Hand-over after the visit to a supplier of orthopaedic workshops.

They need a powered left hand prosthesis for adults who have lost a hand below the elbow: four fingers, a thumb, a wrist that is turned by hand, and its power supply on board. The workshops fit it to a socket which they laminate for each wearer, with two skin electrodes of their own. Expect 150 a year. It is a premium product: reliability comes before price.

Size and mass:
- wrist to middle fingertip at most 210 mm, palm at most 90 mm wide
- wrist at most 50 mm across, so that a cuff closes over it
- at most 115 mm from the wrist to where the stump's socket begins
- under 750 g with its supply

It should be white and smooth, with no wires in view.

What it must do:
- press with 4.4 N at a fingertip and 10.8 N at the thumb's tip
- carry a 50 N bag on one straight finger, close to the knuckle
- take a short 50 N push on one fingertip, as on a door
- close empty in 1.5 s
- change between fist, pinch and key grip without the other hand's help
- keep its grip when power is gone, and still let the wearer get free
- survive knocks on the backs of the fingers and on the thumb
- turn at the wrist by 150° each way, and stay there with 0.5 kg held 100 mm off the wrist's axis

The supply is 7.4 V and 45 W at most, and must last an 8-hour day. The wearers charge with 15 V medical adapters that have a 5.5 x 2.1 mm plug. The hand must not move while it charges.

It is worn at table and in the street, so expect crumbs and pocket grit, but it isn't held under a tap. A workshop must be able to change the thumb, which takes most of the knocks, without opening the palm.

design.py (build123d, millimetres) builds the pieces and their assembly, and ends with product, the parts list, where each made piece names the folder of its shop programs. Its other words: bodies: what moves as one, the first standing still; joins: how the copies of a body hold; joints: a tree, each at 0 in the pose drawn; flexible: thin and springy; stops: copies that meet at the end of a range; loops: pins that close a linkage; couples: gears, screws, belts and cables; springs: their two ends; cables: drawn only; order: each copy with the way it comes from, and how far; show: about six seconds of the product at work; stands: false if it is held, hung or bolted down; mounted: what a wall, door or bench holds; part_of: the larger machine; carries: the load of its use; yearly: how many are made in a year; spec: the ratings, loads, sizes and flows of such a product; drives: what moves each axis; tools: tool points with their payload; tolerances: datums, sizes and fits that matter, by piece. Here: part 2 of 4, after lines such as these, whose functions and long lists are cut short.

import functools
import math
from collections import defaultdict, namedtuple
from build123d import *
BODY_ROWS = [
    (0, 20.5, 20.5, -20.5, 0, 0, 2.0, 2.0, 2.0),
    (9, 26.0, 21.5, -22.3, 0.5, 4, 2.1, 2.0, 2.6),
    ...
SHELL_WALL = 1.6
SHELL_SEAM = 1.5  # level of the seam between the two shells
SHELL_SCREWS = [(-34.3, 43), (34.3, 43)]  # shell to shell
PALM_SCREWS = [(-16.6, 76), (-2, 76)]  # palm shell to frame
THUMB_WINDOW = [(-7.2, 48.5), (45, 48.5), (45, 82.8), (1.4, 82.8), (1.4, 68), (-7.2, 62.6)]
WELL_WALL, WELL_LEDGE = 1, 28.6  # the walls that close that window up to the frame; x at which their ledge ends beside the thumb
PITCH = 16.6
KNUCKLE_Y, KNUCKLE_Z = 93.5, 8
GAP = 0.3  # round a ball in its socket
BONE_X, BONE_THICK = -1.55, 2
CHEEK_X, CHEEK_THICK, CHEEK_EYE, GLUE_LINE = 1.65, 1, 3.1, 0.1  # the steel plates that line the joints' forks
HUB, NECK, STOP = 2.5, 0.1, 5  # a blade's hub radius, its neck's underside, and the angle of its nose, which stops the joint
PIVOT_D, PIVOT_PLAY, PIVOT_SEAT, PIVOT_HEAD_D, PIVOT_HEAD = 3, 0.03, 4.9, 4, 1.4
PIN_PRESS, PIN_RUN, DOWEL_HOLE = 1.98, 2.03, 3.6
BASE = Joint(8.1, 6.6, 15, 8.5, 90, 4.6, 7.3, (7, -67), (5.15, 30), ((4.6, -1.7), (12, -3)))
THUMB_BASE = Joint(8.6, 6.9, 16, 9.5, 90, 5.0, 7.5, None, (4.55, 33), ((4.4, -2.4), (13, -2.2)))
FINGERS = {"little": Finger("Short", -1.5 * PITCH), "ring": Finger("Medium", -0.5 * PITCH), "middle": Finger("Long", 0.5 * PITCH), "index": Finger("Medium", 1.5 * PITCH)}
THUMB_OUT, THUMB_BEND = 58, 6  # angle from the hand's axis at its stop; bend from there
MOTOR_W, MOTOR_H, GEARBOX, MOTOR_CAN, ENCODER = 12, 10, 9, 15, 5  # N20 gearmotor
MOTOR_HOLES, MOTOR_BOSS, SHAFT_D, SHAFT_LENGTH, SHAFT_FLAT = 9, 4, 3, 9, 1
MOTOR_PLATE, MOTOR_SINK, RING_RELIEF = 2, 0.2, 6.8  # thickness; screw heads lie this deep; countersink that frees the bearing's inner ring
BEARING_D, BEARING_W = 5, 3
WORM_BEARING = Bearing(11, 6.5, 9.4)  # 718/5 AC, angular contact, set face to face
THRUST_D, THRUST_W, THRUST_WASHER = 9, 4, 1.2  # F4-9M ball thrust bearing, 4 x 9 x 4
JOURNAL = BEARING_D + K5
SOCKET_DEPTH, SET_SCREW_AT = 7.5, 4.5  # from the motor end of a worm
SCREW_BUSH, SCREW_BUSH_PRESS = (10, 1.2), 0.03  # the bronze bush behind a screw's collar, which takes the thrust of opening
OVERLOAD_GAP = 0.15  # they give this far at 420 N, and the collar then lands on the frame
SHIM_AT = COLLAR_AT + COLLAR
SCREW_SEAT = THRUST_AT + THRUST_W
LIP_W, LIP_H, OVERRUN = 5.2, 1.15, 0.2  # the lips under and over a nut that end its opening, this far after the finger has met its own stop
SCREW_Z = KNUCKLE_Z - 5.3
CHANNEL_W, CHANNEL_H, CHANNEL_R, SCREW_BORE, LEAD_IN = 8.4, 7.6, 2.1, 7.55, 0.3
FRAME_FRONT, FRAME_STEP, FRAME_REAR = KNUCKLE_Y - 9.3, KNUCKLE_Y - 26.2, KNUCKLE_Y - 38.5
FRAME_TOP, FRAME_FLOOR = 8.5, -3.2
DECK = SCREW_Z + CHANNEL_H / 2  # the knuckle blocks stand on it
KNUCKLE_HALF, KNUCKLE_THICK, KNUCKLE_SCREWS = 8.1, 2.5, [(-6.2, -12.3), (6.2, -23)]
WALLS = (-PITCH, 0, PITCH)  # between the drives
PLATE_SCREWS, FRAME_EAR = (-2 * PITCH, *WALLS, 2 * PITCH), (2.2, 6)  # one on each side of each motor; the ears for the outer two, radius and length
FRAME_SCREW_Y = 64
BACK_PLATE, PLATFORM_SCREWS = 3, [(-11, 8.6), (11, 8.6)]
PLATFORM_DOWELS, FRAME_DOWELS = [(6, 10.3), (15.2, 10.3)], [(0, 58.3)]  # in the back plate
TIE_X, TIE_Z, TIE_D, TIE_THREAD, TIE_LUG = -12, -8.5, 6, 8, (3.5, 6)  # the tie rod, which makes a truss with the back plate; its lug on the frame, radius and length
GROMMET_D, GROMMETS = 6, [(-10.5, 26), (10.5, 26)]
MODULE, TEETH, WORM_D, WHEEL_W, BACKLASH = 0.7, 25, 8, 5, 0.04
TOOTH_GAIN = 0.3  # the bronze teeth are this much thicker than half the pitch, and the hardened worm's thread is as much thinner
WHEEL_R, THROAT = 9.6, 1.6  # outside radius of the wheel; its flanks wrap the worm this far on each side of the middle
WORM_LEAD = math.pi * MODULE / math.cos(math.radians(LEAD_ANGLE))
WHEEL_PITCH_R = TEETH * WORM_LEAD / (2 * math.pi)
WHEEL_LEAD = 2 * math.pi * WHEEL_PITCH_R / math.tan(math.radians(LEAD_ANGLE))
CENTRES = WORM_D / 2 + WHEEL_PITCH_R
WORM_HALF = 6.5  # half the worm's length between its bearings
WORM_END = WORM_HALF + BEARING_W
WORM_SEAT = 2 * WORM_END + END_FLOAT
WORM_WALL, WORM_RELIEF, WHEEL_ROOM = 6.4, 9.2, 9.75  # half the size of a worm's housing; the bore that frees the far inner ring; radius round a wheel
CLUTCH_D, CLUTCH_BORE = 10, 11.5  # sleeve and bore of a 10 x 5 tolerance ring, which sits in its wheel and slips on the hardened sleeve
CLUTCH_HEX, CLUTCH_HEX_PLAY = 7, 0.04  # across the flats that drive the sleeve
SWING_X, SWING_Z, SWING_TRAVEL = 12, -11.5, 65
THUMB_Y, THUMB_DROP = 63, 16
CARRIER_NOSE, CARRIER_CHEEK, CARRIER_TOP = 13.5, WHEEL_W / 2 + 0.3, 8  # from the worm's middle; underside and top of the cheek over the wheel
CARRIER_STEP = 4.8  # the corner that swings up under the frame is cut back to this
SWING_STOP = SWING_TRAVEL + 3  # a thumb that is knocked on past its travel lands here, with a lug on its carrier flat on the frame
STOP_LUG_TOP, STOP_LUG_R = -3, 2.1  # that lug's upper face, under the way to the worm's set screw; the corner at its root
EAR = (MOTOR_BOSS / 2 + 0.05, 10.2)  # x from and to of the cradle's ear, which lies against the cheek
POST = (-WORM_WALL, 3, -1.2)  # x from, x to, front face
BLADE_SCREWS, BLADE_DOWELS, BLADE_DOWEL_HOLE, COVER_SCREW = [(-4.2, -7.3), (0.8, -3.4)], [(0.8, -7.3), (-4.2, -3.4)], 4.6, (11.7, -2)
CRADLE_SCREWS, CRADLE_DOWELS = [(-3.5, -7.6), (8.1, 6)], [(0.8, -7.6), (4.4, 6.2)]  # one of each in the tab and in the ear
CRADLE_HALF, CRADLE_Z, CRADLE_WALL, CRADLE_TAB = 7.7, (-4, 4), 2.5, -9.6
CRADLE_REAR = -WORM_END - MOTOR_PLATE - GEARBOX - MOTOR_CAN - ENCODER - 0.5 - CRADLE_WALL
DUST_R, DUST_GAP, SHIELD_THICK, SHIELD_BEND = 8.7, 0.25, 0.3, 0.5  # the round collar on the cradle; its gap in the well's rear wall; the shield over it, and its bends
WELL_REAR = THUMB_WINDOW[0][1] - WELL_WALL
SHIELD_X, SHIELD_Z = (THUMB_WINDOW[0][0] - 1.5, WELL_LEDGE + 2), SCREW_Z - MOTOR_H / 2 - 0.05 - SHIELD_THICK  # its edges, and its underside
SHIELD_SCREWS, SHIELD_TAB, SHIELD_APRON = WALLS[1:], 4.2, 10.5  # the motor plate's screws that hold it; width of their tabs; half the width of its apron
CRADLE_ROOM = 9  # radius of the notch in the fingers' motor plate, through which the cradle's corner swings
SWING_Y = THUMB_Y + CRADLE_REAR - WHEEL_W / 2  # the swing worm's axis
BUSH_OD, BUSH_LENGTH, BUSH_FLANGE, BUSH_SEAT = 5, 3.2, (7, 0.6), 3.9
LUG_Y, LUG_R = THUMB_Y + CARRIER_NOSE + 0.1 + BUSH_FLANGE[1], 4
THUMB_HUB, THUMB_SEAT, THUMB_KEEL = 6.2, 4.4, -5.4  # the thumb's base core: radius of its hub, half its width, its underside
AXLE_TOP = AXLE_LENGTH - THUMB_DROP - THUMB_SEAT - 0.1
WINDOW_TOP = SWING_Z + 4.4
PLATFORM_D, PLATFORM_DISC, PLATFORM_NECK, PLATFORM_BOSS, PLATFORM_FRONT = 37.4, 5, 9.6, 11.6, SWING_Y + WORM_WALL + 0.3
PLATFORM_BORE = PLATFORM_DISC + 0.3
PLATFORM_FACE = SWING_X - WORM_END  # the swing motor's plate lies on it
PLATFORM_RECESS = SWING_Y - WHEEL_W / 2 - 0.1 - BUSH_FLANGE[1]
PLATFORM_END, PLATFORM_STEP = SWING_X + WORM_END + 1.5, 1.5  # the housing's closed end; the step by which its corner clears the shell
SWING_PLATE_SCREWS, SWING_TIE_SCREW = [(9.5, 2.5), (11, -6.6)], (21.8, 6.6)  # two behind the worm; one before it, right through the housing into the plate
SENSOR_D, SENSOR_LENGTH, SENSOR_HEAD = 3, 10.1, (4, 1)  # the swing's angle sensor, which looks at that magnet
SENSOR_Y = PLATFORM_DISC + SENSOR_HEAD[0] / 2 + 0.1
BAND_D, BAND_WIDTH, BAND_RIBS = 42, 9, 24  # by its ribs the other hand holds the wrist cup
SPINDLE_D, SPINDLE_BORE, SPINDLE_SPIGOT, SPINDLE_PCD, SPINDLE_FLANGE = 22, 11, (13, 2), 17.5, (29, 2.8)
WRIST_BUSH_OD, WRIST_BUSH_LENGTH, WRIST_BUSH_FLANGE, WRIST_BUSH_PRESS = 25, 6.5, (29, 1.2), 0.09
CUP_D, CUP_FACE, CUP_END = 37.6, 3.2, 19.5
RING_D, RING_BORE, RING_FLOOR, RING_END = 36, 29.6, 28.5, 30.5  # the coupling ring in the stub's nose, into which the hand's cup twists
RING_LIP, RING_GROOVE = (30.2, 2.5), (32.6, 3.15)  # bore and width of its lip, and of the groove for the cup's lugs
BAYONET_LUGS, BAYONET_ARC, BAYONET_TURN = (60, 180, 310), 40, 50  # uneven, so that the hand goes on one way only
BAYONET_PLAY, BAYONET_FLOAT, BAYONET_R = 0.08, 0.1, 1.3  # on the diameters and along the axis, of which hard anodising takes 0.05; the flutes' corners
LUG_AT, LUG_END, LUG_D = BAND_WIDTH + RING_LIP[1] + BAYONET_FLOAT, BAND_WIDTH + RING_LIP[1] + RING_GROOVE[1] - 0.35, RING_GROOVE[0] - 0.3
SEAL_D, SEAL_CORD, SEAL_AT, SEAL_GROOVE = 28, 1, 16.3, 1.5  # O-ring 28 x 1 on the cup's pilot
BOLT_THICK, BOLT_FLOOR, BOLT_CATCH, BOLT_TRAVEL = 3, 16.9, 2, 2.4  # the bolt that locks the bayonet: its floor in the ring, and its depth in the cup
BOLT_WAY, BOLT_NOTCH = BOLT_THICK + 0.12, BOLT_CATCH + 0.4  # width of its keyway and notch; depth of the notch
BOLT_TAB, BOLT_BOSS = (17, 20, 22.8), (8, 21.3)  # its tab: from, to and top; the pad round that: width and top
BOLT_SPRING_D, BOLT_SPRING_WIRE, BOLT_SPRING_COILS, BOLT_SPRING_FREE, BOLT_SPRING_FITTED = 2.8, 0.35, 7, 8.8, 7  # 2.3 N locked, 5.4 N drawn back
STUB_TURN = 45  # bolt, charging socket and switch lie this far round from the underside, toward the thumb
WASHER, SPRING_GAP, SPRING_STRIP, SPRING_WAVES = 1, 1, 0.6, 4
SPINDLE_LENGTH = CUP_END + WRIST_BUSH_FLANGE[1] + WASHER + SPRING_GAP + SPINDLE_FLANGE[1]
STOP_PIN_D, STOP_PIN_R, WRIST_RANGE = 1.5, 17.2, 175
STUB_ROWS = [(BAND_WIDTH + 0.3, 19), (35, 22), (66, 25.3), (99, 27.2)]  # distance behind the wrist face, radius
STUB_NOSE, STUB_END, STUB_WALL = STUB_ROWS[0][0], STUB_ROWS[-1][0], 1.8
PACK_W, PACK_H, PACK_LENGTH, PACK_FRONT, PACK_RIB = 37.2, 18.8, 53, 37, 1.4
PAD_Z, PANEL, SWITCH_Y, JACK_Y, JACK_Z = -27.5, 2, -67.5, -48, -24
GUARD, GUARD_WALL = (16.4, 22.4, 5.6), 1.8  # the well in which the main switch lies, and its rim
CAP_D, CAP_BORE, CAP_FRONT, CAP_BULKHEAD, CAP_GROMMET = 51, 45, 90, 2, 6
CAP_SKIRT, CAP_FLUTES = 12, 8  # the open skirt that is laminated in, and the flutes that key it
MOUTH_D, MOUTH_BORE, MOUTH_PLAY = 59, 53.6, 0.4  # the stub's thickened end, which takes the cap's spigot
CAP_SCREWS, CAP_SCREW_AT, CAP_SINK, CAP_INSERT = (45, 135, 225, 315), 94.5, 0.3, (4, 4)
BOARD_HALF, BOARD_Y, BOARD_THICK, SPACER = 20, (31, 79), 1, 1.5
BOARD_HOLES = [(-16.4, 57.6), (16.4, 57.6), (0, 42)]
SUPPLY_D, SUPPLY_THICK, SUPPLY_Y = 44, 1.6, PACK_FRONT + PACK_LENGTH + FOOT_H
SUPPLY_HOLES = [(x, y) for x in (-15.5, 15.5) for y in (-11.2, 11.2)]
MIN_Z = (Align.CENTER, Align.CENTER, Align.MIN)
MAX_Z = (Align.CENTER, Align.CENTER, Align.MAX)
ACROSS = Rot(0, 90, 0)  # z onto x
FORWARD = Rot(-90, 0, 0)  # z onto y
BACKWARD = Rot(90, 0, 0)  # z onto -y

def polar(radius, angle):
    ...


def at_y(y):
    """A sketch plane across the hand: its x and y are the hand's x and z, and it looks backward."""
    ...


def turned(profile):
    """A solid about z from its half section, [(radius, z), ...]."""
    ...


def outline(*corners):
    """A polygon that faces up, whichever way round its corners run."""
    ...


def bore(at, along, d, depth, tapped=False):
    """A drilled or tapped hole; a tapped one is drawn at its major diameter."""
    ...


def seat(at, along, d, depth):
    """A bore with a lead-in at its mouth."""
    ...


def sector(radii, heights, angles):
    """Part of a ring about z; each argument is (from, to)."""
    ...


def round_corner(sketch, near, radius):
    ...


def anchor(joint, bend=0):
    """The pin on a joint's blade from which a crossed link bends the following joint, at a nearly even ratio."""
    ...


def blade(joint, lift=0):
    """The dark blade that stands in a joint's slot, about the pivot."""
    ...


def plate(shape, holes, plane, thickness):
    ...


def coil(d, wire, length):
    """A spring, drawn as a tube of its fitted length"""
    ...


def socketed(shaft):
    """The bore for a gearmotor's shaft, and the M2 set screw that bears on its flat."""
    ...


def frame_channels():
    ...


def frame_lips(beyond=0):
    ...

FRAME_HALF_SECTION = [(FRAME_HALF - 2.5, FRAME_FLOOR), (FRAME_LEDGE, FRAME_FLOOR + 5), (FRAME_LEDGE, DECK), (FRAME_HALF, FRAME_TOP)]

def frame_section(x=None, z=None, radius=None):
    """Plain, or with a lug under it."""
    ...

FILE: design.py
def make_palm_frame():
    """Four bearing bores, four channels for the nuts with a stop at each mouth, the flange in which the thumb carrier's nose turns, and the tie rod's lug."""
    ear = [FRAME_HALF_SECTION[0], *[(PLATE_SCREWS[-1] + FRAME_EAR[0], SCREW_Z + rise) for rise in (-1.3, 1.3)], FRAME_HALF_SECTION[2]]
    with BuildPart() as part:
        extrude(at_y(FRAME_FRONT) * frame_section(), amount=FRAME_FRONT - FRAME_REAR)
        for x, y, z, radius, length in ((SWING_X, LUG_Y, SWING_Z, LUG_R, BUSH_LENGTH), (TIE_X, FRAME_REAR, TIE_Z, *TIE_LUG)):
            extrude(at_y(y) * frame_section(x, z, radius), amount=-length)
        for side in (-1, 1):
            extrude(at_y(FRAME_REAR) * outline(*[(side * x, z) for x, z in ear]), amount=-FRAME_EAR[1])
        with Locations((0, FRAME_STEP, DECK)):
            Box(80, 30, 10, align=(Align.CENTER, Align.MIN, Align.MIN), mode=Mode.SUBTRACT)
        extrude(Pos(0, 0, DECK - CHANNEL_H) * frame_channels(), amount=CHANNEL_H + 1, mode=Mode.SUBTRACT)
        extrude(Pos(0, 0, DECK - CHANNEL_H) * frame_lips(), amount=LIP_H)
        for f in FINGERS.values():
            add(seat((f.x, FRAME_REAR, SCREW_Z), (0, 1, 0), SCREW_BUSH[0], SHIM_AT + OVERLOAD_GAP), mode=Mode.SUBTRACT)
            add(bore((f.x, FRAME_REAR, SCREW_Z), (0, 1, 0), THRUST_D, SCREW_SEAT), mode=Mode.SUBTRACT)
            add(bore((f.x, FRAME_REAR, SCREW_Z), (0, 1, 0), SCREW_BORE, FRAME_STEP - FRAME_REAR + CHANNEL_R), mode=Mode.SUBTRACT)
        add(seat((SWING_X, LUG_Y, SWING_Z), (0, 1, 0), BUSH_OD, BUSH_LENGTH), mode=Mode.SUBTRACT)
        for hole in frame_holes():
            add(bore(*hole), mode=Mode.SUBTRACT)
    return part.part


def frame_holes():
    holes = [((x, FRAME_REAR, SCREW_Z), (0, 1, 0), 2, 4.8, True) for x in PLATE_SCREWS]
    holes += [((x, FRAME_SCREW_Y, FRAME_TOP), (0, 0, -1), 2.5, 4.4, True) for x in WALLS]
    holes += [((f.x + x, KNUCKLE_Y + y, DECK), (0, 0, -1), 2, 4.3, True) for f in FINGERS.values() for x, y in KNUCKLE_SCREWS]
    holes += [((x, y, FRAME_TOP), (0, 0, -1), PIN_PRESS, DOWEL_HOLE, False) for x, y in FRAME_DOWELS] + [((TIE_X, FRAME_REAR, TIE_Z), (0, 1, 0), 3.1, TIE_LUG[1], False)]
    return holes + [((x, y, FRAME_FLOOR), (0, 0, 1), 2, 4.8, True) for x, y in PALM_SCREWS]


def motor_face(part, centres, across, top):
    """Seats for N20 faces in a plate whose bearing side is z = top: the boss, and two countersunk M1.6 screws."""
    with BuildPart() as seated:
        add(part)
        with Locations(*[(u, v, top) for u, v in centres]):
            CounterSinkHole(MOTOR_BOSS / 2 + 0.05, RING_RELIEF / 2, MOTOR_PLATE, 90)
            with Locations(*[polar(side * MOTOR_HOLES / 2, across) for side in (-1, 1)]):
                CounterSinkHole(0.9, 1.5 + MOTOR_SINK, MOTOR_PLATE, 90)
    return seated.part


def finger_plate_outline():
    """Notched for the thumb's cradle in both edges, so that it fits either way up."""
    with BuildSketch() as sketch:
        RectangleRounded(2 * (PLATE_SCREWS[-1] + FRAME_EAR[0]), 2 * (SCREW_Z - FRAME_FLOOR) - 0.4, 4)
        with Locations(*[(side * SWING_X, side * (SCREW_Z - SWING_Z)) for side in (-1, 1)]):
            Circle(CRADLE_ROOM, mode=Mode.SUBTRACT)
    return sketch.sketch


def make_finger_motor_plate():
    blank = plate(finger_plate_outline(), [(x, 0, 2.2) for x in PLATE_SCREWS], Plane.XY, MOTOR_PLATE)
    return motor_face(blank, [(f.x, 0) for f in FINGERS.values()], 0, MOTOR_PLATE)


def back_plate_outline():
    front = FRAME_STEP
    half = [(15, PLATFORM_DISC + 0.3), (17.5, 9), (17.5, 32), (BOARD_HALF + 0.6, 40), (BOARD_HALF + 0.6, front)]
    with BuildSketch() as sketch:
        add(outline(*half, *[(-x, y) for x, y in half[::-1]]))
        fillet(sketch.vertices(), 1.5)
        with Locations((-4, 5)):  # the wrist cable rises here
            SlotCenterToCenter(18, 6, rotation=90, mode=Mode.SUBTRACT)
        with Locations(*GROMMETS):  # and the inner motors' leads here
            Circle(GROMMET_D / 2, mode=Mode.SUBTRACT)
    return sketch.sketch


BACK_PLATE_SCREWS, BACK_PLATE_DOWELS = PLATFORM_SCREWS + [(x, FRAME_SCREW_Y) for x in WALLS], PLATFORM_DOWELS + FRAME_DOWELS


def make_back_plate():
    with BuildPart() as part:
        add(plate(back_plate_outline(), [(x, y, 2) for x, y in BOARD_HOLES] + [(x, y, PIN_RUN) for x, y in BACK_PLATE_DOWELS], Plane.XY, BACK_PLATE))
        with Locations(*[(x, y, BACK_PLATE) for x, y in BACK_PLATE_SCREWS]):
            CounterSinkHole(1.35, 2.8, BACK_PLATE, 90)
    return part.part


TIE_LENGTH, TIE_SINK = FRAME_REAR - PLATFORM_DISC, 0.1
M3_HEAD = 6.7  # ISO 10642
TIE_HEAD = M3_HEAD + 2 * TIE_SINK  # its screw's head lies under the wrist bush


def make_tie_rod():
    with BuildPart() as part:
        Cylinder(TIE_D / 2, TIE_LENGTH, align=MIN_Z)
        for z, along in ((0, 1), (TIE_LENGTH, -1)):
            add(bore((0, 0, z), (0, 0, along), 3, TIE_THREAD, tapped=True), mode=Mode.SUBTRACT)
    return part.part


# ================================================================ Thumb drives
# Carrier frame: the origin is on the swing axis beside the thumb's pivot, with the hand's directions.


def worm_profile(stock=0):
    """stock: what is left on the journals for grinding."""
    j, tip = JOURNAL / 2 + stock, WORM_D / 2 + MODULE
    rear, front = BEARING_W, BEARING_W + 2 * WORM_HALF
    return [(0, 0), (j - 0.2, 0), (j, 0.2), (j, rear), (tip - 0.6, rear), (tip, rear + 0.6), (tip, front - 0.6), (tip - 0.6, front), (j, front), (j, 2 * WORM_END - 0.2), (j - 0.2, 2 * WORM_END), (0, 2 * WORM_END)]


WORM_ROOT = WORM_D / 2 - 1.25 * MODULE
WORM_GROOVE = WORM_LEAD / 2 + TOOTH_GAIN - 2.5 * MODULE * math.tan(math.radians(20))  # its width at the root


def make_worm():
    """One right-hand start. Midway between the bearings a crest faces -y."""
    start, out = WORM_END - 4 * WORM_LEAD, WORM_D / 2 + MODULE + 0.1
    mouth = WORM_GROOVE / 2 + (out - WORM_ROOT) * math.tan(math.radians(20))
    with BuildPart() as groove:
        with BuildSketch(Plane.YZ):
            add(outline((WORM_ROOT, start - WORM_GROOVE / 2), (out, start - mouth), (out, start + mouth), (WORM_ROOT, start + WORM_GROOVE / 2)))
        sweep(path=Rot(0, 0, 90) * Helix(WORM_LEAD, WORM_LEAD, WORM_D / 2, center=(0, 0, start), mode=Mode.PRIVATE), is_frenet=True)
    with BuildPart() as part:
        add(turned(worm_profile()), rotation=(0, 0, 37))
        for turn in range(8):
            add(Pos(0, 0, turn * WORM_LEAD) * groove.part, mode=Mode.SUBTRACT)
    return socketed(part.part)


def wheel_section(z):
    """Involute teeth with round roots, on a right-hand helix; in the middle plane a gap faces +x. Off the middle they thicken as the worm's round falls away."""
    r, pressure = WHEEL_PITCH_R, math.radians(20)
    base, root, radii = r * math.cos(pressure), r - 1.25 * MODULE, (r - MODULE, r, WHEEL_R)

    def half_tooth(radius):
        roll, to_worm = math.acos(min(base / radius, 1)), CENTRES - radius
        wrap = math.tan(pressure) * (math.hypot(to_worm, min(abs(z), THROAT)) - to_worm)
        return math.degrees((WORM_LEAD / 2 + TOOTH_GAIN - BACKLASH + 2 * wrap) / (2 * r) + math.tan(pressure) - pressure - math.tan(roll) + roll)

    with BuildSketch(Plane.XY.offset(z)) as teeth:
        with BuildLine():
            for k in range(TEETH):
                middle = (k + 0.5) * 360 / TEETH + 360 * z / WHEEL_LEAD
                rising = [polar(q, middle - half_tooth(q)) for q in radii]
                falling = [polar(q, middle + half_tooth(q)) for q in radii[::-1]]
                ThreePointArc(*rising)
                Line(rising[-1], falling[0])
                ThreePointArc(*falling)
                ThreePointArc(falling[-1], polar(root, middle + 180 / TEETH), polar(radii[0], middle + 360 / TEETH - half_tooth(radii[0])))
        make_face()
    return teeth.sketch


def make_worm_wheel():
    """Throated: the teeth are gashed straight across, and a hob of the worm's size, fed in radially, hollows their flanks."""
    with BuildPart() as part:
        for levels in ((-WHEEL_W / 2, -THROAT), (-THROAT, 0, THROAT), (THROAT, WHEEL_W / 2)):
            loft([wheel_section(z) for z in levels])
        Torus(CENTRES, WORM_D / 2 - MODULE, mode=Mode.SUBTRACT)
        add(seat((0, 0, WHEEL_W / 2), (0, 0, -1), CLUTCH_BORE, WHEEL_W), mode=Mode.SUBTRACT)
        add(seat((0, 0, -WHEEL_W / 2), (0, 0, 1), CLUTCH_BORE, 1), mode=Mode.SUBTRACT)
    return part.part


def clutch_sleeve_profile(stock=0):
    r, half, ease = CLUTCH_D / 2 + stock, WHEEL_W / 2, LEAD_IN + stock
    return [(0, -half), (r - ease, -half), (r, ease - half), (r, half - ease), (r - ease, half), (0, half)]


def make_clutch_sleeve():
    with BuildPart() as part:
        add(turned(clutch_sleeve_profile()))
        with BuildSketch():
            RegularPolygon(CLUTCH_HEX / 2, 6, major_radius=False)
        extrude(amount=WHEEL_W, both=True, mode=Mode.SUBTRACT)
    return part.part


POST_FOOT = -THUMB_DROP - BONE_X


def carrier_holes():
    holes = [((x, -WORM_END, z), (0, 1, 0), 2, 4.8, True) for x, z in CRADLE_SCREWS] + [((x, -WORM_END, z), (0, 1, 0), PIN_PRESS, 4.8, False) for x, z in CRADLE_DOWELS]
    holes += [((x, y, POST_FOOT), (0, 0, 1), 2, 3.8, True) for x, y in BLADE_SCREWS] + [((x, y, POST_FOOT), (0, 0, 1), PIN_PRESS, BLADE_DOWEL_HOLE, False) for x, y in BLADE_DOWELS]
    holes += [((WORM_WALL, *COVER_SCREW), (-1, 0, 0), 1.6, 3.3, True), ((-WORM_WALL, SET_SCREW_AT - WORM_END, 0), (1, 0, 0), 2.5, 2.5, False)]
    return holes + [((0, CARRIER_NOSE, 0), (0, -1, 0), PIVOT_D - 0.03, 4.5, False), ((CENTRES, 0, CARRIER_TOP), (0, 0, -1), 2, CARRIER_TOP - AXLE_TOP + 1.4, True),
                    ((CENTRES, 0, CARRIER_CHEEK), (0, 0, 1), PIVOT_D, AXLE_TOP - CARRIER_CHEEK, False)]


def cheek_plan(play=0):
    """The carrier's cheek, from above."""
    nose = (CENTRES + 4.6, 0.4)
    with BuildSketch() as sketch:
        add(outline((EAR[0], -WORM_END), (EAR[1], -WORM_END), (EAR[1], -7.5), nose, (WORM_WALL, 7), (EAR[0], 7)))
        round_corner(sketch, nose, 3.2)
        if play:
            offset(amount=play)
    return sketch.sketch


def make_thumb_carrier():
    """The housing of the thumb's worm, with the lug that ends its swing, a slot for the wheel, a cheek over it, and a post down to the thumb's blade."""
    with BuildPart() as part:
        with BuildSketch(Plane.XY.offset(-WORM_WALL)) as lug:
            add(outline((-2 * WORM_WALL, -WORM_END), (0, -WORM_END), (0, WORM_END), (-WORM_WALL, WORM_END), (-WORM_WALL, POST[2]), (-2 * WORM_WALL, POST[2])))
            round_corner(lug, (-WORM_WALL, POST[2]), STOP_LUG_R)
        extrude(amount=WORM_WALL + STOP_LUG_TOP)
        with Locations(Rot(0, -SWING_STOP, 0) * Pos(0, 0, FRAME_FLOOR - SWING_Z)):  # the frame's underside, at the stop
            Box(40, 40, 10, align=MIN_Z, mode=Mode.SUBTRACT)
        with Locations((0, (CARRIER_NOSE - WORM_END) / 2, 0)):
            Box(2 * WORM_WALL, CARRIER_NOSE + WORM_END, 2 * WORM_WALL)
        with Locations((-CARRIER_STEP, 0, CARRIER_STEP)):
            Box(5, 40, 5, align=(Align.MAX, Align.CENTER, Align.MIN), mode=Mode.SUBTRACT)
        with BuildSketch(Plane.XY.offset(POST_FOOT)):
            add(outline((POST[0], -WORM_END), (POST[1], -WORM_END), (POST[1], POST[2]), (POST[0], POST[2])))
        extrude(amount=-POST_FOOT - WORM_WALL)
        extrude(Plane.XY.offset(CARRIER_CHEEK) * cheek_plan(), amount=CARRIER_TOP - CARRIER_CHEEK)
        with Locations((CENTRES, 0)):
            Cylinder(WHEEL_ROOM, 2 * CARRIER_CHEEK, mode=Mode.SUBTRACT)
        add(seat((0, -WORM_END, 0), (0, 1, 0), WORM_BEARING.outside, WORM_SEAT), mode=Mode.SUBTRACT)
        add(bore((0, 0, 0), (0, 1, 0), WORM_RELIEF, WORM_END + 0.5), mode=Mode.SUBTRACT)
        for hole in carrier_holes():
            add(bore(*hole), mode=Mode.SUBTRACT)
    return part.part


def cradle_holes():
    holes = [((x, -WORM_END, z), (0, -1, 0), d, MOTOR_PLATE) for places, d in ((CRADLE_SCREWS, 2.2), (CRADLE_DOWELS, PIN_RUN)) for x, z in places]
    return holes + [((0, CRADLE_REAR - WHEEL_W, 0), (0, 1, 0), PIVOT_D - 0.03, WHEEL_W + CRADLE_WALL)]


def cradle_window():
    wall, back = -WORM_END - MOTOR_PLATE, CRADLE_REAR + CRADLE_WALL
    with BuildSketch() as sketch:
        with Locations((0, (wall + back) / 2)):
            RectangleRounded(MOTOR_W + 0.4, wall - back, 1.1)
        with Locations(*[(side * (MOTOR_W / 2 - 0.65), wall - 0.7) for side in (-1, 1)]):  # the gearbox's corners go here
            Circle(1.1)
    return sketch.sketch


def make_motor_cradle():
    """The rear half of the carrier: a frame round the thumb's motor, dowelled on by a tab and an ear, with the hexagon of the swing wheel's clutch on its end."""
    front, wall = -WORM_END, -WORM_END - MOTOR_PLATE
    with BuildPart() as part:
        with BuildSketch(Plane.XY.offset(CRADLE_Z[0])):
            with Locations((0, (front + CRADLE_REAR) / 2)):
                Rectangle(2 * CRADLE_HALF, front - CRADLE_REAR)
            add(cradle_window(), mode=Mode.SUBTRACT)
        extrude(amount=CRADLE_Z[1] - CRADLE_Z[0])
        for (left, right), low, high in ((POST[:2], CRADLE_TAB, CRADLE_Z[0]), (EAR, CRADLE_Z[1], CARRIER_TOP)):
            with BuildSketch(Plane.XY.offset(low)):
                add(outline((left, wall), (right, wall), (right, front), (left, front)))
                add(cradle_window(), mode=Mode.SUBTRACT)
            extrude(amount=high - low)
        with BuildSketch(at_y(CRADLE_REAR)):
            RegularPolygon((CLUTCH_HEX - CLUTCH_HEX_PLAY) / 2, 6, major_radius=False)
        extrude(amount=WHEEL_W)
        with Locations((0, front - MOTOR_PLATE / 2, 0)):  # the motor's shaft drops in from above
            Box(MOTOR_BOSS + 0.1, 2 * MOTOR_PLATE, 10, align=MIN_Z, mode=Mode.SUBTRACT)
        with Locations(Pos(0, front, 0) * FORWARD):
            CounterSinkHole(MOTOR_BOSS / 2 + 0.05, RING_RELIEF / 2, MOTOR_PLATE, 90)
            with Locations((-MOTOR_HOLES / 2, 0), (MOTOR_HOLES / 2, 0)):
                CounterSinkHole(0.9, 1.5 + MOTOR_SINK, MOTOR_PLATE, 90)
        for hole in cradle_holes():
            add(bore(*hole), mode=Mode.SUBTRACT)
    return part.part


def make_dust_collar():
    """One of two halves that make the cradle round where it passes the well's rear wall. A rib behind the wall bridges the cradle's corner."""
    rear = WELL_REAR - THUMB_Y - 3.2
    with BuildPart() as part:
        add(BACKWARD * sector((1, DUST_R), (-rear - 5, -rear), (-20, 150)))
        add(BACKWARD * sector((1, DUST_R + 1), (-rear - 2, -rear), (5, 50)))
        Box(MOTOR_W + 0.4, -2 * rear + 1, MOTOR_H + 0.3, mode=Mode.SUBTRACT)
        Box(2 * CRADLE_HALF + GLUE_LINE, -2 * rear + 1, CRADLE_Z[1] - CRADLE_Z[0] + GLUE_LINE, mode=Mode.SUBTRACT)
    return part.part

SHIELD_Y = (WELL_REAR - DUST_GAP - SHIELD_THICK, FRAME_REAR - MOTOR_PLATE)  # the outer faces of its apron and its tabs
SHIELD_TOP, SHIELD_NOTCH = SCREW_Z + SHIELD_TAB / 2, 4.5  # the tabs' ends; half the gap that the collar leaves in the apron's bend


def shield_roof():
    """From bend to bend, and beside the tabs on to the motor plate."""
    (left, right), (rear, front), out = SHIELD_X, SHIELD_Y, SHIELD_BEND + SHIELD_THICK
    with BuildSketch() as sketch:
        add(outline((left, rear + out), (right, rear + out), (right, front - 0.1), (left, front - 0.1)))
        with Locations(*[(x, front) for x in SHIELD_SCREWS]):
            Rectangle(SHIELD_TAB + 0.8, 2 * out, mode=Mode.SUBTRACT)
    return sketch.sketch


def make_dust_shield():
    """The roof of the thumb's well under the fingers' gearboxes, with an apron that closes the rear wall over the collar."""
    (rear, front), t, out = SHIELD_Y, SHIELD_THICK, SHIELD_BEND + SHIELD_THICK
    with BuildPart() as part:
        with BuildSketch(Plane.YZ.offset(SHIELD_X[0])) as section:
            add(outline((rear, SWING_Z), (rear + t, SWING_Z), (rear + t, SHIELD_Z), (front, SHIELD_Z), (front, SHIELD_TOP), (front - t, SHIELD_TOP), (front - t, SHIELD_Z + t), (rear, SHIELD_Z + t)))
            for corner, radius in (((rear + t, SHIELD_Z), SHIELD_BEND), ((front - t, SHIELD_Z + t), SHIELD_BEND), ((rear, SHIELD_Z + t), out), ((front, SHIELD_Z), out)):
                round_corner(section, corner, radius)
        extrude(amount=SHIELD_X[1] - SHIELD_X[0])
        with BuildSketch():
            with Locations(*[(x, front) for x in SHIELD_SCREWS]):
                Rectangle(SHIELD_TAB, 2 * out)
            with Locations(*[(SWING_X + side * (SHIELD_APRON + SHIELD_NOTCH) / 2, rear) for side in (-1, 1)]):
                Rectangle(SHIELD_APRON - SHIELD_NOTCH, 2 * out)
        extrude(amount=20, both=True, mode=Mode.INTERSECT)
        extrude(Pos(0, 0, SHIELD_Z) * shield_roof(), amount=t)
        add(bore((SWING_X, rear, SWING_Z), (0, 1, 0), 2 * (DUST_R + DUST_GAP), t), mode=Mode.SUBTRACT)
        for x in SHIELD_SCREWS:
            add(bore((x, front, SCREW_Z), (0, -1, 0), 2.2, t), mode=Mode.SUBTRACT)
    return part.part


THUMB_STOP = Pos(CENTRES, 0, -THUMB_DROP) * Rot(0, 0, -THUMB_OUT) * ACROSS  # the thumb's frame at its stop, in the carrier's


def seen_from_thumb(x, y):
    point = Plane(THUMB_STOP).to_local_coords(Vector(x, y, -THUMB_DROP))
    return point.Y, point.Z


def thumb_blade_outline():
    foot = [seen_from_thumb(x, y) for x, y in ((POST[1], POST[2]), (POST[0], POST[2]), (POST[0], -WORM_END), (POST[1] + 3, -WORM_END))]
    with BuildSketch() as sketch:
        add(blade(THUMB_BASE))
        add(outline((-1, -NECK), (-8.5, -NECK), *foot, (-1, THUMB_BASE.fin)))
        round_corner(sketch, (-8.5, -NECK), 1)
    return sketch.sketch


def thumb_blade_holes():
    foot = [(*seen_from_thumb(x, y), d) for spots, d in ((BLADE_SCREWS, 2.2), (BLADE_DOWELS, PIN_PRESS)) for x, y in spots]
    return [(0, 0, PIVOT_D), (*anchor(THUMB_BASE), PIN_PRESS), *foot]


def make_thumb_blade():
    return plate(thumb_blade_outline(), thumb_blade_holes(), Plane.YZ.offset(BONE_X), BONE_THICK)


ROOT_COVER_FOOT, ROOT_COVER_FLOOR, ROOT_COVER_SEAT = -7.1, 1.4, 1.5  # its underside; its floor under the frame's flange; its wall under the screw


def make_thumb_root_cover():
    """A white pod over the thumb's wheel; it slides on from the side, once the thumb is in place."""
    nose, drum = LUG_Y - THUMB_Y + BUSH_LENGTH + 0.6, WHEEL_ROOM + 1.3
    with BuildPart() as part:
        with BuildSketch(Plane.XY.offset(ROOT_COVER_FOOT)) as plan:
            with BuildLine():
                rim = CenterArc((CENTRES, 0), drum, -90, 125)
                flank = PolarLine(rim @ 1, nose + 1.1 - (rim @ 1).Y, 125, length_mode=LengthMode.VERTICAL)
                Polyline(flank @ 1, (-WORM_WALL, nose + 1.1), (-WORM_WALL, CARRIER_NOSE + 0.2), (WORM_WALL, CARRIER_NOSE + 0.2), (WORM_WALL, 0.3 - WORM_END),
                         (CRADLE_HALF + 0.3, 0.3 - WORM_END), (CRADLE_HALF + 0.3, -drum), rim @ 0)
            make_face()
            fillet(plan.vertices().sort_by_distance(flank @ 1)[0], 5)
        extrude(amount=WINDOW_TOP - SWING_Z - 0.6 - ROOT_COVER_FOOT)
        fillet(part.edges().group_by(Axis.Z)[0].filter_by(lambda e: e.center().X > CENTRES), 1.2)
        with Locations((WORM_WALL, nose, ROOT_COVER_FOOT + ROOT_COVER_FLOOR)):
            Box(20, 10, 20, align=(Align.MAX, Align.MAX, Align.MIN), mode=Mode.SUBTRACT)
        for radius, low, high in ((WHEEL_ROOM, -CARRIER_CHEEK, CARRIER_CHEEK), (THUMB_HUB + 0.3, ROOT_COVER_FOOT, 0)):
            with BuildSketch(Plane.XY.offset(low)):
                with Locations((CENTRES - 5, 0)):
                    SlotCenterToCenter(10, 2 * radius)
            extrude(amount=high - low, mode=Mode.SUBTRACT)
        extrude(Plane.XY.offset(CARRIER_CHEEK) * cheek_plan(0.25), amount=5, mode=Mode.SUBTRACT)
        with Locations((EAR[1] + 0.25, 0, CARRIER_CHEEK - 0.3)):
            Box(10, 20, 5, align=(Align.MAX, Align.MAX, Align.MIN), mode=Mode.SUBTRACT)
        with Locations(Pos(WORM_WALL + ROOT_COVER_SEAT, *COVER_SCREW) * ACROSS):
            CounterSinkHole(0.9, 1.5, ROOT_COVER_SEAT, 90)
            Cylinder(1.8, 20, align=MIN_Z, mode=Mode.SUBTRACT)
    return part.part


SWING_WORM_Z = SWING_Z + CENTRES
SPINDLE_SCREWS = [polar(SPINDLE_PCD / 2, 45 + 90 * k) for k in range(4)]


def platform_holes():
    holes = [((x, 0, z), (0, 1, 0), 2.5, PLATFORM_DISC + 1, True) for x, z in SPINDLE_SCREWS] + [((0, 0, STOP_PIN_R), (0, 1, 0), STOP_PIN_D + 0.05, 3, False)]
    holes += [((x, y, FRAME_TOP), (0, 0, -1), 2.5, 4.4, True) for x, y in PLATFORM_SCREWS]
    holes += [((PLATFORM_FACE + SET_SCREW_AT, SWING_Y, FRAME_TOP), (0, 0, -1), 2.5, 4.5, False)]
    holes += [((PLATFORM_FACE, y, z), (1, 0, 0), 2, 4.8, True) for y, z in SWING_PLATE_SCREWS]
    holes += [((PLATFORM_END, *SWING_TIE_SCREW), (-1, 0, 0), 2.2, PLATFORM_END - PLATFORM_FACE + 0.2, False)]
    holes += [((x, y, FRAME_TOP), (0, 0, -1), PIN_PRESS, DOWEL_HOLE, False) for x, y in PLATFORM_DOWELS]
    return holes + [((PLATFORM_FACE, SENSOR_Y, SWING_Z), (1, 0, 0), SENSOR_D + 0.05, SENSOR_LENGTH, False)]


def make_wrist_platform():
    """The hand's face to the wrist, with the swing worm's housing and the carrier's rear seat on it."""
    x0, x1, front = PLATFORM_FACE, PLATFORM_END, PLATFORM_FRONT
    with BuildSketch() as section:
        add(outline((x0, FRAME_TOP), (x0, -17.8), (13.5, -17.8), (17, -14), (17, -8.8), (x1, SWING_WORM_Z - WORM_WALL), (x1, FRAME_TOP)))
        round_corner(section, (17, -8.8), 3.2)
    block = section.sketch
    with BuildPart() as part:
        extrude(at_y(PLATFORM_NECK) * block, amount=PLATFORM_NECK)
        with BuildSketch(at_y(PLATFORM_NECK)):
            Circle(PLATFORM_D / 2)
        extrude(amount=PLATFORM_NECK, mode=Mode.INTERSECT)
        with BuildSketch(at_y(PLATFORM_DISC)):
            Circle(PLATFORM_D / 2)
        extrude(amount=PLATFORM_DISC)
        extrude(at_y(front) * block, amount=front - PLATFORM_NECK)
        with Locations((x1, PLATFORM_NECK)):
            Box(2 * PLATFORM_STEP, 2 * PLATFORM_STEP, PLATFORM_D, mode=Mode.SUBTRACT)
        extrude(at_y(PLATFORM_BOSS) * outline((-15, 5), (-7.6, 5), (-7.6, FRAME_TOP), (-15, FRAME_TOP)), amount=PLATFORM_BOSS - PLATFORM_DISC)
        with BuildSketch(at_y(front)):
            with Locations((SWING_X, SWING_Z)):
                Circle(WHEEL_ROOM)
            add(outline((0, SWING_Z - 10), (25, SWING_Z - 10), (25, SWING_WORM_Z - WORM_WALL - 0.4), (0, SWING_WORM_Z - WORM_WALL - 0.4)))
        extrude(amount=front - PLATFORM_RECESS, mode=Mode.SUBTRACT)
        add(seat((0, 0, 0), (0, 1, 0), SPINDLE_SPIGOT[0], PLATFORM_BORE), mode=Mode.SUBTRACT)
        add(seat((x0, SWING_Y, SWING_WORM_Z), (1, 0, 0), WORM_BEARING.outside, WORM_SEAT), mode=Mode.SUBTRACT)
        add(bore((x0, SWING_Y, SWING_WORM_Z), (1, 0, 0), WORM_RELIEF, 25), mode=Mode.SUBTRACT)
        add(seat((SWING_X, PLATFORM_RECESS, SWING_Z), (0, -1, 0), BUSH_OD, BUSH_SEAT), mode=Mode.SUBTRACT)
        add(bore((SWING_X, PLATFORM_RECESS, SWING_Z), (0, -1, 0), SENSOR_D, PLATFORM_RECESS - SENSOR_Y), mode=Mode.SUBTRACT)
        with Locations(Pos(TIE_X, 0, TIE_Z) * BACKWARD):
            CounterSinkHole(1.6, TIE_HEAD / 2, PLATFORM_DISC, 90)
        for hole in platform_holes():
            add(bore(*hole), mode=Mode.SUBTRACT)
    return part.part


SWING_PLATE_HOLES = [(z - SWING_WORM_Z, SWING_Y - y, d) for spots, d in ((SWING_PLATE_SCREWS, 2.2), ([SWING_TIE_SCREW], 2)) for y, z in spots]


def swing_plate_outline():
    top, front = FRAME_TOP - 0.1 - SWING_WORM_Z, SWING_Y - PLATFORM_FRONT
    with BuildSketch() as sketch:
        add(outline((top, front), (top, 9.8), (-10.2, 9.8), (-10.2, 3), (-6, front)))
        fillet(sketch.vertices(), 1.5)
    return sketch.sketch


def make_swing_motor_plate():
    return motor_face(plate(swing_plate_outline(), SWING_PLATE_HOLES, Plane.XY, MOTOR_PLATE), [(0, 0)], 0, MOTOR_PLATE)


def flanged_bush(bore_d, outer_d, length, flange):
    """The flange lies under z = 0."""
    b, o, (f, t) = bore_d / 2, outer_d / 2, flange
    return [(b, -t), (f / 2, -t), (f / 2, 0), (o, 0), (o, length - 0.3), (o - 0.2, length), (b, length)]


def carrier_bush_profile():
    """Its reamer is run through again after pressing."""
    return flanged_bush(PIVOT_D + 0.03, BUSH_OD + 0.03, BUSH_LENGTH, BUSH_FLANGE)


def make_carrier_bush():
    return turned(carrier_bush_profile())


# ================================================================ Wrist and stub: built about z, which points up the arm from the wrist face


def wrist_spindle_profile():
    r, b, (spigot_d, spigot), (flange_d, flange) = SPINDLE_D / 2 - 0.04, SPINDLE_BORE / 2, SPINDLE_SPIGOT, SPINDLE_FLANGE
    s = spigot_d / 2 - 0.02
    return [(b, -spigot), (s - 0.3, -spigot), (s, 0.3 - spigot), (s, 0), (r - 0.4, 0), (r, 0.4), (r, SPINDLE_LENGTH - flange), (flange_d / 2, SPINDLE_LENGTH - flange), (flange_d / 2, SPINDLE_LENGTH), (b, SPINDLE_LENGTH)]


def make_wrist_spindle():
    with BuildPart() as part:
        add(turned(wrist_spindle_profile()))
        with Locations(*SPINDLE_SCREWS):
            Cylinder(1.35, SPINDLE_LENGTH, align=MIN_Z, mode=Mode.SUBTRACT)
    return part.part


def wrist_cup_profile():
    """Hub and collar; then the bayonet's neck, its lugs as a whole ring, and the pilot with the seal's groove."""
    b, (hub_d, front) = WRIST_BUSH_OD / 2, WRIST_BUSH_FLANGE
    neck, lug, pilot, seal = (RING_LIP[0] - BAYONET_PLAY) / 2, LUG_D / 2, (RING_BORE - BAYONET_PLAY) / 2, SEAL_D / 2
    return [(b, front + LEAD_IN), (b + LEAD_IN, front), (hub_d / 2, front), (hub_d / 2, CUP_FACE), (CUP_D / 2 - 0.3, CUP_FACE), (CUP_D / 2, CUP_FACE + 0.3), (CUP_D / 2, BAND_WIDTH),
            (neck, BAND_WIDTH), (neck, LUG_AT), (lug, LUG_AT), (lug, LUG_END - 0.5), (lug - 0.5, LUG_END), (pilot, LUG_END),
            (pilot, SEAL_AT), (seal, SEAL_AT), (seal, SEAL_AT + SEAL_GROOVE), (pilot, SEAL_AT + SEAL_GROOVE), (pilot, CUP_END - 0.6), (pilot - LEAD_IN, CUP_END), (b + LEAD_IN, CUP_END), (b, CUP_END - LEAD_IN)]


def bayonet_star(inner, outer, arc, rounded):
    """A disc with the bayonet's three lugs; the corners at the radius named are rounded for the cutter."""
    with BuildSketch() as sketch:
        for angle in BAYONET_LUGS:
            add(outline((0, 0), polar(2 * outer, angle - arc / 2), polar(2 * outer, angle + arc / 2)))
        Circle(outer, mode=Mode.INTERSECT)
        Circle(inner)
        for angle in BAYONET_LUGS:
            for side in (-1, 1):
                round_corner(sketch, polar(rounded, angle + side * arc / 2), BAYONET_R)
    return sketch.sketch


def cup_lugs():
    floor = RING_BORE / 2 + 0.1
    return bayonet_star(floor, CUP_D / 2, BAYONET_ARC, floor)


def bolt_notch():
    with BuildSketch() as sketch:
        with Locations((0, BAYONET_R - BOLT_FLOOR)):
            RectangleRounded(BOLT_WAY, 6, BAYONET_R, align=(Align.CENTER, Align.MAX))
    return sketch.sketch


CUP_PIN = ((*polar(STOP_PIN_R, -90 - STUB_TURN), CUP_FACE), (0, 0, 1), STOP_PIN_D + 0.05, 3.5)


def make_wrist_cup():
    with BuildPart() as part:
        add(turned(wrist_cup_profile()))
        with BuildSketch(Plane.XY.offset(LUG_AT - LEAD_IN)):
            Circle(CUP_D / 2)
            add(cup_lugs(), mode=Mode.SUBTRACT)
        extrude(amount=LUG_END - LUG_AT + LEAD_IN, mode=Mode.SUBTRACT)
        extrude(Pos(0, 0, BAND_WIDTH) * bolt_notch(), amount=-BOLT_NOTCH, mode=Mode.SUBTRACT)
        add(bore(*CUP_PIN), mode=Mode.SUBTRACT)
    return part.part


def coupling_ring_profile():
    (lip, behind), groove, r, b, hole = (RING_LIP[0] / 2, BAND_WIDTH + RING_LIP[1]), RING_GROOVE[0] / 2, RING_D / 2, RING_BORE / 2, JACK_THREAD / 2 + 0.1
    past = behind + RING_GROOVE[1]
    return [(lip + 0.2, BAND_WIDTH), (lip, BAND_WIDTH + 0.2), (lip, behind), (groove, behind), (groove, past), (lip, past), (b, past + 0.9), (b, RING_FLOOR), (hole, RING_FLOOR),
            (hole, RING_END), (r - 0.5, RING_END), (r, RING_END - 0.5), (r, BAND_WIDTH)]


def ring_flutes():
    reach = LUG_D / 2 + 0.1
    return Rot(0, 0, BAYONET_TURN) * bayonet_star(RING_BORE / 2 - 2, reach, BAYONET_ARC + 9, reach)


def make_coupling_ring():
    """Bonded in the stub's nose, which its floor closes. The cup's lugs go down the flutes and turn behind the lip; the bolt slides in the keyway."""
    with BuildPart() as part:
        add(turned(coupling_ring_profile()))
        extrude(Pos(0, 0, BAND_WIDTH) * ring_flutes(), amount=RING_LIP[1], mode=Mode.SUBTRACT)
        with Locations((0, 0.05 - BOLT_FLOOR)):
            Box(BOLT_WAY, 3, RING_END, align=(Align.CENTER, Align.MAX, Align.MIN), mode=Mode.SUBTRACT)
    return part.part


def lock_bolt_outline():
    """Its u runs out from the arm's axis, and its v up the arm."""
    (near, far, top), tip, heel, nose, back = BOLT_TAB, BAND_WIDTH - BOLT_CATCH, RING_END - BOLT_SPRING_FITTED, RING_D / 2 - 0.1, BOLT_FLOOR + BOLT_SPRING_D
    with BuildSketch() as sketch:
        add(outline((BOLT_FLOOR, tip), (nose, tip), (nose, near), (top, near), (top, far - 1.2), (top - 1.2, far), (back, far), (back, heel), (BOLT_FLOOR, heel)))
    return sketch.sketch


def make_lock_bolt():
    return plate(lock_bolt_outline(), [], Plane.XY, BOLT_THICK)


def make_bolt_spring():
    return coil(BOLT_SPRING_D, BOLT_SPRING_WIRE, BOLT_SPRING_FITTED)


def wrist_bush_profile():
    """Its bore closes by as much as it is pressed."""
    return flanged_bush(SPINDLE_D + WRIST_BUSH_PRESS, WRIST_BUSH_OD + WRIST_BUSH_PRESS, WRIST_BUSH_LENGTH, WRIST_BUSH_FLANGE)


def make_wrist_bush():
    return turned(wrist_bush_profile())


def washer_outline():
    with BuildSketch() as sketch:
        Circle(SPINDLE_FLANGE[0] / 2)
        Circle(SPINDLE_D / 2 + 0.15, mode=Mode.SUBTRACT)
    return sketch.sketch


def make_thrust_washer():
    return plate(washer_outline(), [], Plane.XY, WASHER)


def make_wrist_band():
    inner, outer = CUP_D / 2 - 0.02, BAND_D / 2
    with BuildPart() as part:
        with BuildSketch(Plane.XZ):
            with BuildLine():
                Polyline((outer - 0.2, 0.2), (inner, 0.2), (inner, BAND_WIDTH), (outer - 0.3, BAND_WIDTH))
                ThreePointArc((outer - 0.3, BAND_WIDTH), (outer + 0.1, BAND_WIDTH / 2), (outer - 0.2, 0.2))
            make_face()
        revolve(axis=Axis.Z)
        with BuildSketch():  # the flutes between its ribs
            with PolarLocations(outer + 0.5, BAND_RIBS):
                Circle(1.5)
        extrude(amount=BAND_WIDTH + 1, mode=Mode.SUBTRACT)
    return part.part


JACK_THREAD, JACK_PITCH, JACK_WALL, JACK_NUT = 8, 1, 5, (10, 2)  # M8 x 1 of a 5.5 x 2.1 panel socket; its nut, across flats and thick


def cap_screws(radius):
    """Frames that look outward at the screws which hold the stub on its cap."""
    return [Rot(0, 0, angle) * Pos(radius, 0, CAP_SCREW_AT) * ACROSS for angle in CAP_SCREWS]


def make_forearm_stub():
    mouth, step = MOUTH_BORE / 2, CAP_FRONT - 0.3
    inside = [(mouth + LEAD_IN, STUB_END), (mouth, STUB_END - LEAD_IN), (mouth, step), (mouth - 1.9, step), *[(r - STUB_WALL, z) for z, r in STUB_ROWS[-2:0:-1]],
              (BOLT_FLOOR - 0.4, RING_END + 1), (BOLT_FLOOR - 0.4, RING_END), (RING_D / 2 + GLUE_LINE, RING_END), (RING_D / 2 + GLUE_LINE, STUB_NOSE)]
    with BuildPart() as room:
        add(turned([(0, STUB_END), *inside, (0, STUB_NOSE)]))
        for z in (PACK_FRONT - PACK_RIB, PACK_FRONT + 8, step - 5):  # a bar between the pack and the wrist's socket, and two saddles
            with BuildSketch(Plane.XY.offset(z)):
                Rectangle(70, 24)
                Rectangle(24, 24, mode=Mode.SUBTRACT)
                if z > PACK_FRONT:
                    SlotOverall(PACK_W + 0.4, PACK_H + 0.4, mode=Mode.SUBTRACT)
                else:
                    Rectangle(30, 8)
            extrude(amount=PACK_RIB, mode=Mode.SUBTRACT)
        for x, y in SUPPLY_HOLES:  # the supply board's posts, each on a bracket
            with BuildSketch(Plane.XY.offset(step - 7)):
                with Locations((1.25 * x, 1.25 * y)):
                    SlotCenterToCenter(math.hypot(x, y) / 2, 6.2, rotation=math.degrees(math.atan2(y, x)))
            extrude(amount=6.8, mode=Mode.SUBTRACT)
            add(bore((x, y, step - 1), (0, 0, 1), 6, SUPPLY_Y - step + 1), mode=Mode.SUBTRACT)
        with Locations((0, JACK_Z, -JACK_Y)):
            Box(14, 2 * JACK_WALL, 14, mode=Mode.SUBTRACT)
    with BuildPart() as part:
        with BuildSketch(Plane.XZ):
            with BuildLine():
                skin = Spline(*[(r, z) for z, r in STUB_ROWS])
                Polyline(skin @ 1, (0, STUB_END), (0, STUB_NOSE), skin @ 0)
            make_face()
        revolve(axis=Axis.Z)
        add(turned([(0, step - 9), (mouth - 1, step - 9), (MOUTH_D / 2, step - 1), (MOUTH_D / 2, STUB_END), (0, STUB_END)]))  # under the sleeve
        with BuildSketch(Plane.XZ.offset(GUARD[2] - PAD_Z)):  # guard round the main switch, under the sleeve
            with Locations((0, -SWITCH_Y)):
                RectangleRounded(GUARD[0] + 2 * GUARD_WALL, GUARD[1] + 2 * GUARD_WALL, 2.5)
        extrude(amount=-7 - GUARD[2])
        with Locations((0, PAD_Z, -SWITCH_Y)):
            Box(GUARD[0], 10, GUARD[1], align=(Align.CENTER, Align.MAX, Align.CENTER), mode=Mode.SUBTRACT)
        add(bore((0, JACK_Z, -JACK_Y), (0, 1, 0), JACK_THREAD + 4, JACK_WALL))  # seat of the charging socket
        near, far, _ = BOLT_TAB
        with BuildSketch(Plane.XZ.offset(BOLT_BOSS[1])):  # pad, slot and pocket of the lock bolt
            with Locations((0, (near + RING_END) / 2)):
                SlotCenterToCenter(RING_END - near, BOLT_BOSS[0], rotation=90)
        extrude(amount=-3)
        for top, end in ((BOLT_BOSS[1] + 1, far + BOLT_TRAVEL), (BOLT_FLOOR + BOLT_SPRING_D + 0.25, RING_END)):
            with Locations((0, -BOLT_FLOOR, near)):
                Box(BOLT_THICK + 0.5, top - BOLT_FLOOR, end - near, align=(Align.CENTER, Align.MAX, Align.MIN), mode=Mode.SUBTRACT)
        add(room.part, mode=Mode.SUBTRACT)
        with Locations((0, PAD_Z, -SWITCH_Y)):
            Box(12.9, 16, 19.2, mode=Mode.SUBTRACT)  # panel cut-out of a 21 x 15 rocker switch
        with Locations((0, PAD_Z + PANEL, -SWITCH_Y)):
            Box(8, 5, 22, align=(Align.CENTER, Align.MIN, Align.CENTER), mode=Mode.SUBTRACT)
        add(bore((0, JACK_Z, -JACK_Y), (0, 1, 0), JACK_THREAD + 0.3, JACK_WALL + 1), mode=Mode.SUBTRACT)
        with Locations(*[(x, y, SUPPLY_Y) for x, y in SUPPLY_HOLES]):
            Hole(1.5, 4)
        with Locations(*cap_screws(MOUTH_D / 2)):
            CounterSinkHole(1.7, M3_HEAD / 2 + CAP_SINK, 4, 90)
    return part.part


def make_end_cap():
    """The stub's cover: a spigot that is screwed into its mouth, a bulkhead, and a grooved and fluted skirt that is laminated into the wearer's socket.
    The socket's tip reaches into the skirt, down to the bulkhead.."""
    r, b, spigot, flange, hole = CAP_D / 2, CAP_BORE / 2, (MOUTH_BORE - MOUTH_PLAY) / 2, MOUTH_D / 2, CAP_GROMMET / 2
    back = STUB_END + CAP_BULKHEAD
    end = back + CAP_SKIRT
    with BuildPart() as part:
        add(turned([(b, CAP_FRONT), (spigot - 0.5, CAP_FRONT), (spigot, CAP_FRONT + 0.5), (spigot, STUB_END), (flange, STUB_END), (flange, back), (r, back), (r, end - 8),
                    (r - 1, end - 7), (r - 1, end - 4), (r, end - 3), (r, end), (b, end), (b, back), (hole, back), (hole, STUB_END), (b, STUB_END)]))
        with BuildSketch(Plane.XY.offset(back)):
            with PolarLocations(r + 1.2, CAP_FLUTES):
                Circle(3)
        extrude(amount=CAP_SKIRT, mode=Mode.SUBTRACT)
        with Locations(*cap_screws(spigot)):
            Hole(CAP_INSERT[0] / 2, 5)
    return part.part


# ================================================================ Shells


def body_section(k, wall=0.0, shift=0.0):
    """Row k of the body, or of the room a wall's thickness inside it."""
    y, half, back, palm, mid, keel_x, n_back, n_little, n_thumb = BODY_ROWS[k]
    before, after = BODY_ROWS[max(k - 1, 0)], BODY_ROWS[min(k + 1, len(BODY_ROWS) - 1)]
    side, top, bottom = (wall * math.hypot(1, (after[i] - before[i]) / (after[0] - before[0])) for i in (1, 2, 3))
    points = []
    for step in range(24):
        c, s = polar(1, 15 * step + 7.5)
        n, centre = (n_back, 0) if s > 0 else (n_thumb if c > 0 else n_little, keel_x)
        reach = (abs(c) ** n + abs(s) ** n) ** (-1 / n)
        points.append((centre + reach * c * (half - side - math.copysign(1, c) * centre), y + shift, mid + reach * s * (back - top - mid if s > 0 else mid - palm - bottom)))
    return Wire([Edge.make_spline(points, periodic=True, parameters=list(range(25)))])


def thumb_window():
    with BuildSketch() as sketch:
        add(outline(*THUMB_WINDOW))
        fillet(sketch.vertices(), 1.5)
    return sketch.sketch


def thumb_well():
    """Walls round the thumb's window, up to the frame and the dust shield, and a ledge from the frame to the shell's side."""
    with BuildPart() as part:
        with BuildSketch(Plane.XY.offset(SHIELD_Z - 0.1)):
            add(thumb_window())
            offset(amount=WELL_WALL)
        extrude(amount=-25)
        extrude(Pos(0, 0, FRAME_FLOOR - 0.1 - WELL_WALL) * thumb_window(), amount=-25, mode=Mode.SUBTRACT)
        with BuildSketch():
            add(thumb_window())
            Rectangle(2 * WELL_LEDGE, 200, mode=Mode.INTERSECT)
        extrude(amount=-25, mode=Mode.SUBTRACT)
        with Locations((0, FRAME_REAR - MOTOR_PLATE - DUST_GAP, FRAME_FLOOR - 0.1)):
            Box(100, 40, 5, align=(Align.CENTER, Align.MIN, Align.MIN), mode=Mode.SUBTRACT)
        extrude(at_y(FRAME_REAR - DUST_GAP) * frame_section(TIE_X, TIE_Z, TIE_LUG[0] + DUST_GAP), amount=-TIE_LUG[1] - 2 * DUST_GAP, mode=Mode.SUBTRACT)
        with BuildSketch(at_y(WELL_REAR)):  # the cradle's collar lies in this notch
            with Locations((SWING_X, SWING_Z + 10)):
                SlotCenterToCenter(20, 2 * (DUST_R + DUST_GAP), rotation=90)
        extrude(amount=2 * WELL_WALL, both=True, mode=Mode.SUBTRACT)
    return part.part


@functools.cache
def shell():
    """Both shells as one."""
    last = len(BODY_ROWS) - 1
    with BuildPart() as room:
        add(Solid.make_loft([body_section(k, SHELL_WALL, {0: -0.1, last: -SHELL_WALL}.get(k, 0)) for k in range(last + 1)]))
        with Locations(*[(x, y, 0) for x, y in SHELL_SCREWS]):
            Cylinder(2.9, 50, mode=Mode.SUBTRACT)
            for side in (-1, 1):
                with Locations((side * 1.4, 0, 0)):
                    Box(2.4, 3, 50, mode=Mode.SUBTRACT)
        with Locations(*[(x, y, FRAME_FLOOR) for x, y in PALM_SCREWS]):
            Cylinder(3.1, 20, align=MAX_Z, mode=Mode.SUBTRACT)
        with Locations((0, FRAME_FRONT + 0.4 - SHELL_WALL, FRAME_FLOOR - 0.3)):  # wall behind the folded fingers
            Box(90, 20, 20, align=(Align.CENTER, Align.MIN, Align.MAX), mode=Mode.SUBTRACT)
        add(thumb_well(), mode=Mode.SUBTRACT)
    with BuildPart() as part:
        add(Solid.make_loft([body_section(k) for k in range(last + 1)]))
        chamfer(part.edges().sort_by(Axis.Y)[-1], 0.6)
        add(room.part, mode=Mode.SUBTRACT)
        add(bore((0, -1, 0), (0, 1, 0), PLATFORM_D + 0.2, 4), mode=Mode.SUBTRACT)
        with Locations((0, FRAME_FRONT + 0.4, KNUCKLE_Z + 2)):
            Box(3 * PITCH + 2 * BASE.ball + 2 * GAP, 20, 30, align=(Align.CENTER, Align.MIN, Align.MAX), mode=Mode.SUBTRACT)
        with Locations(*[Pos(f.x, KNUCKLE_Y, KNUCKLE_Z) * ACROSS for f in FINGERS.values()]):
            Sphere(BASE.ball + GAP - 0.02, mode=Mode.SUBTRACT)
    return part.part


def make_back_shell():
    with BuildPart() as part:
        add(shell())
        split(bisect_by=Plane.XY.offset(SHELL_SEAM), keep=Keep.TOP)
        with Locations(*[(x, y, SHELL_SEAM) for x, y in SHELL_SCREWS]):
            Cylinder(1.5, 4.5, align=MIN_Z, mode=Mode.SUBTRACT)
    return part.part


SHELL_FLOOR = 2.5  # under the head of a shell's screw


def make_palm_shell():
    with BuildPart() as part:
        add(shell())
        split(bisect_by=Plane.XY.offset(SHELL_SEAM), keep=Keep.BOTTOM)
        extrude(Pos(0, 0, WINDOW_TOP) * thumb_window(), amount=-25, mode=Mode.SUBTRACT)
        with Locations(Pos(SWING_X, SWING_Y, SWING_Z) * FORWARD):  # room for the swing wheel
            Cylinder(WHEEL_ROOM + 0.3, WHEEL_W + 1.2, mode=Mode.SUBTRACT)
        for places, top in ((SHELL_SCREWS, SHELL_SEAM), (PALM_SCREWS, FRAME_FLOOR)):
            with Locations(*[(x, y, top) for x, y in places]):
                Cylinder(1.1, 5, align=MAX_Z, mode=Mode.SUBTRACT)
            with Locations(*[(x, y, top - SHELL_FLOOR) for x, y in places]):
                Cylinder(2.15, 25, align=MAX_Z, mode=Mode.SUBTRACT)
    return part.part


# ================================================================ Boards


def make_main_board():
    with BuildSketch() as sketch:
        with Locations((0, sum(BOARD_Y) / 2)):
            RectangleRounded(2 * BOARD_HALF, BOARD_Y[1] - BOARD_Y[0], 2)
    return plate(sketch.sketch, [(x, y, 2.2) for x, y in BOARD_HOLES], Plane.XY, BOARD_THICK)


def make_supply_board():
    with BuildSketch() as sketch:
        Circle(SUPPLY_D / 2)
    return plate(sketch.sketch, [(x, y, 2.2) for x, y in SUPPLY_HOLES], Plane.XY, SUPPLY_THICK)
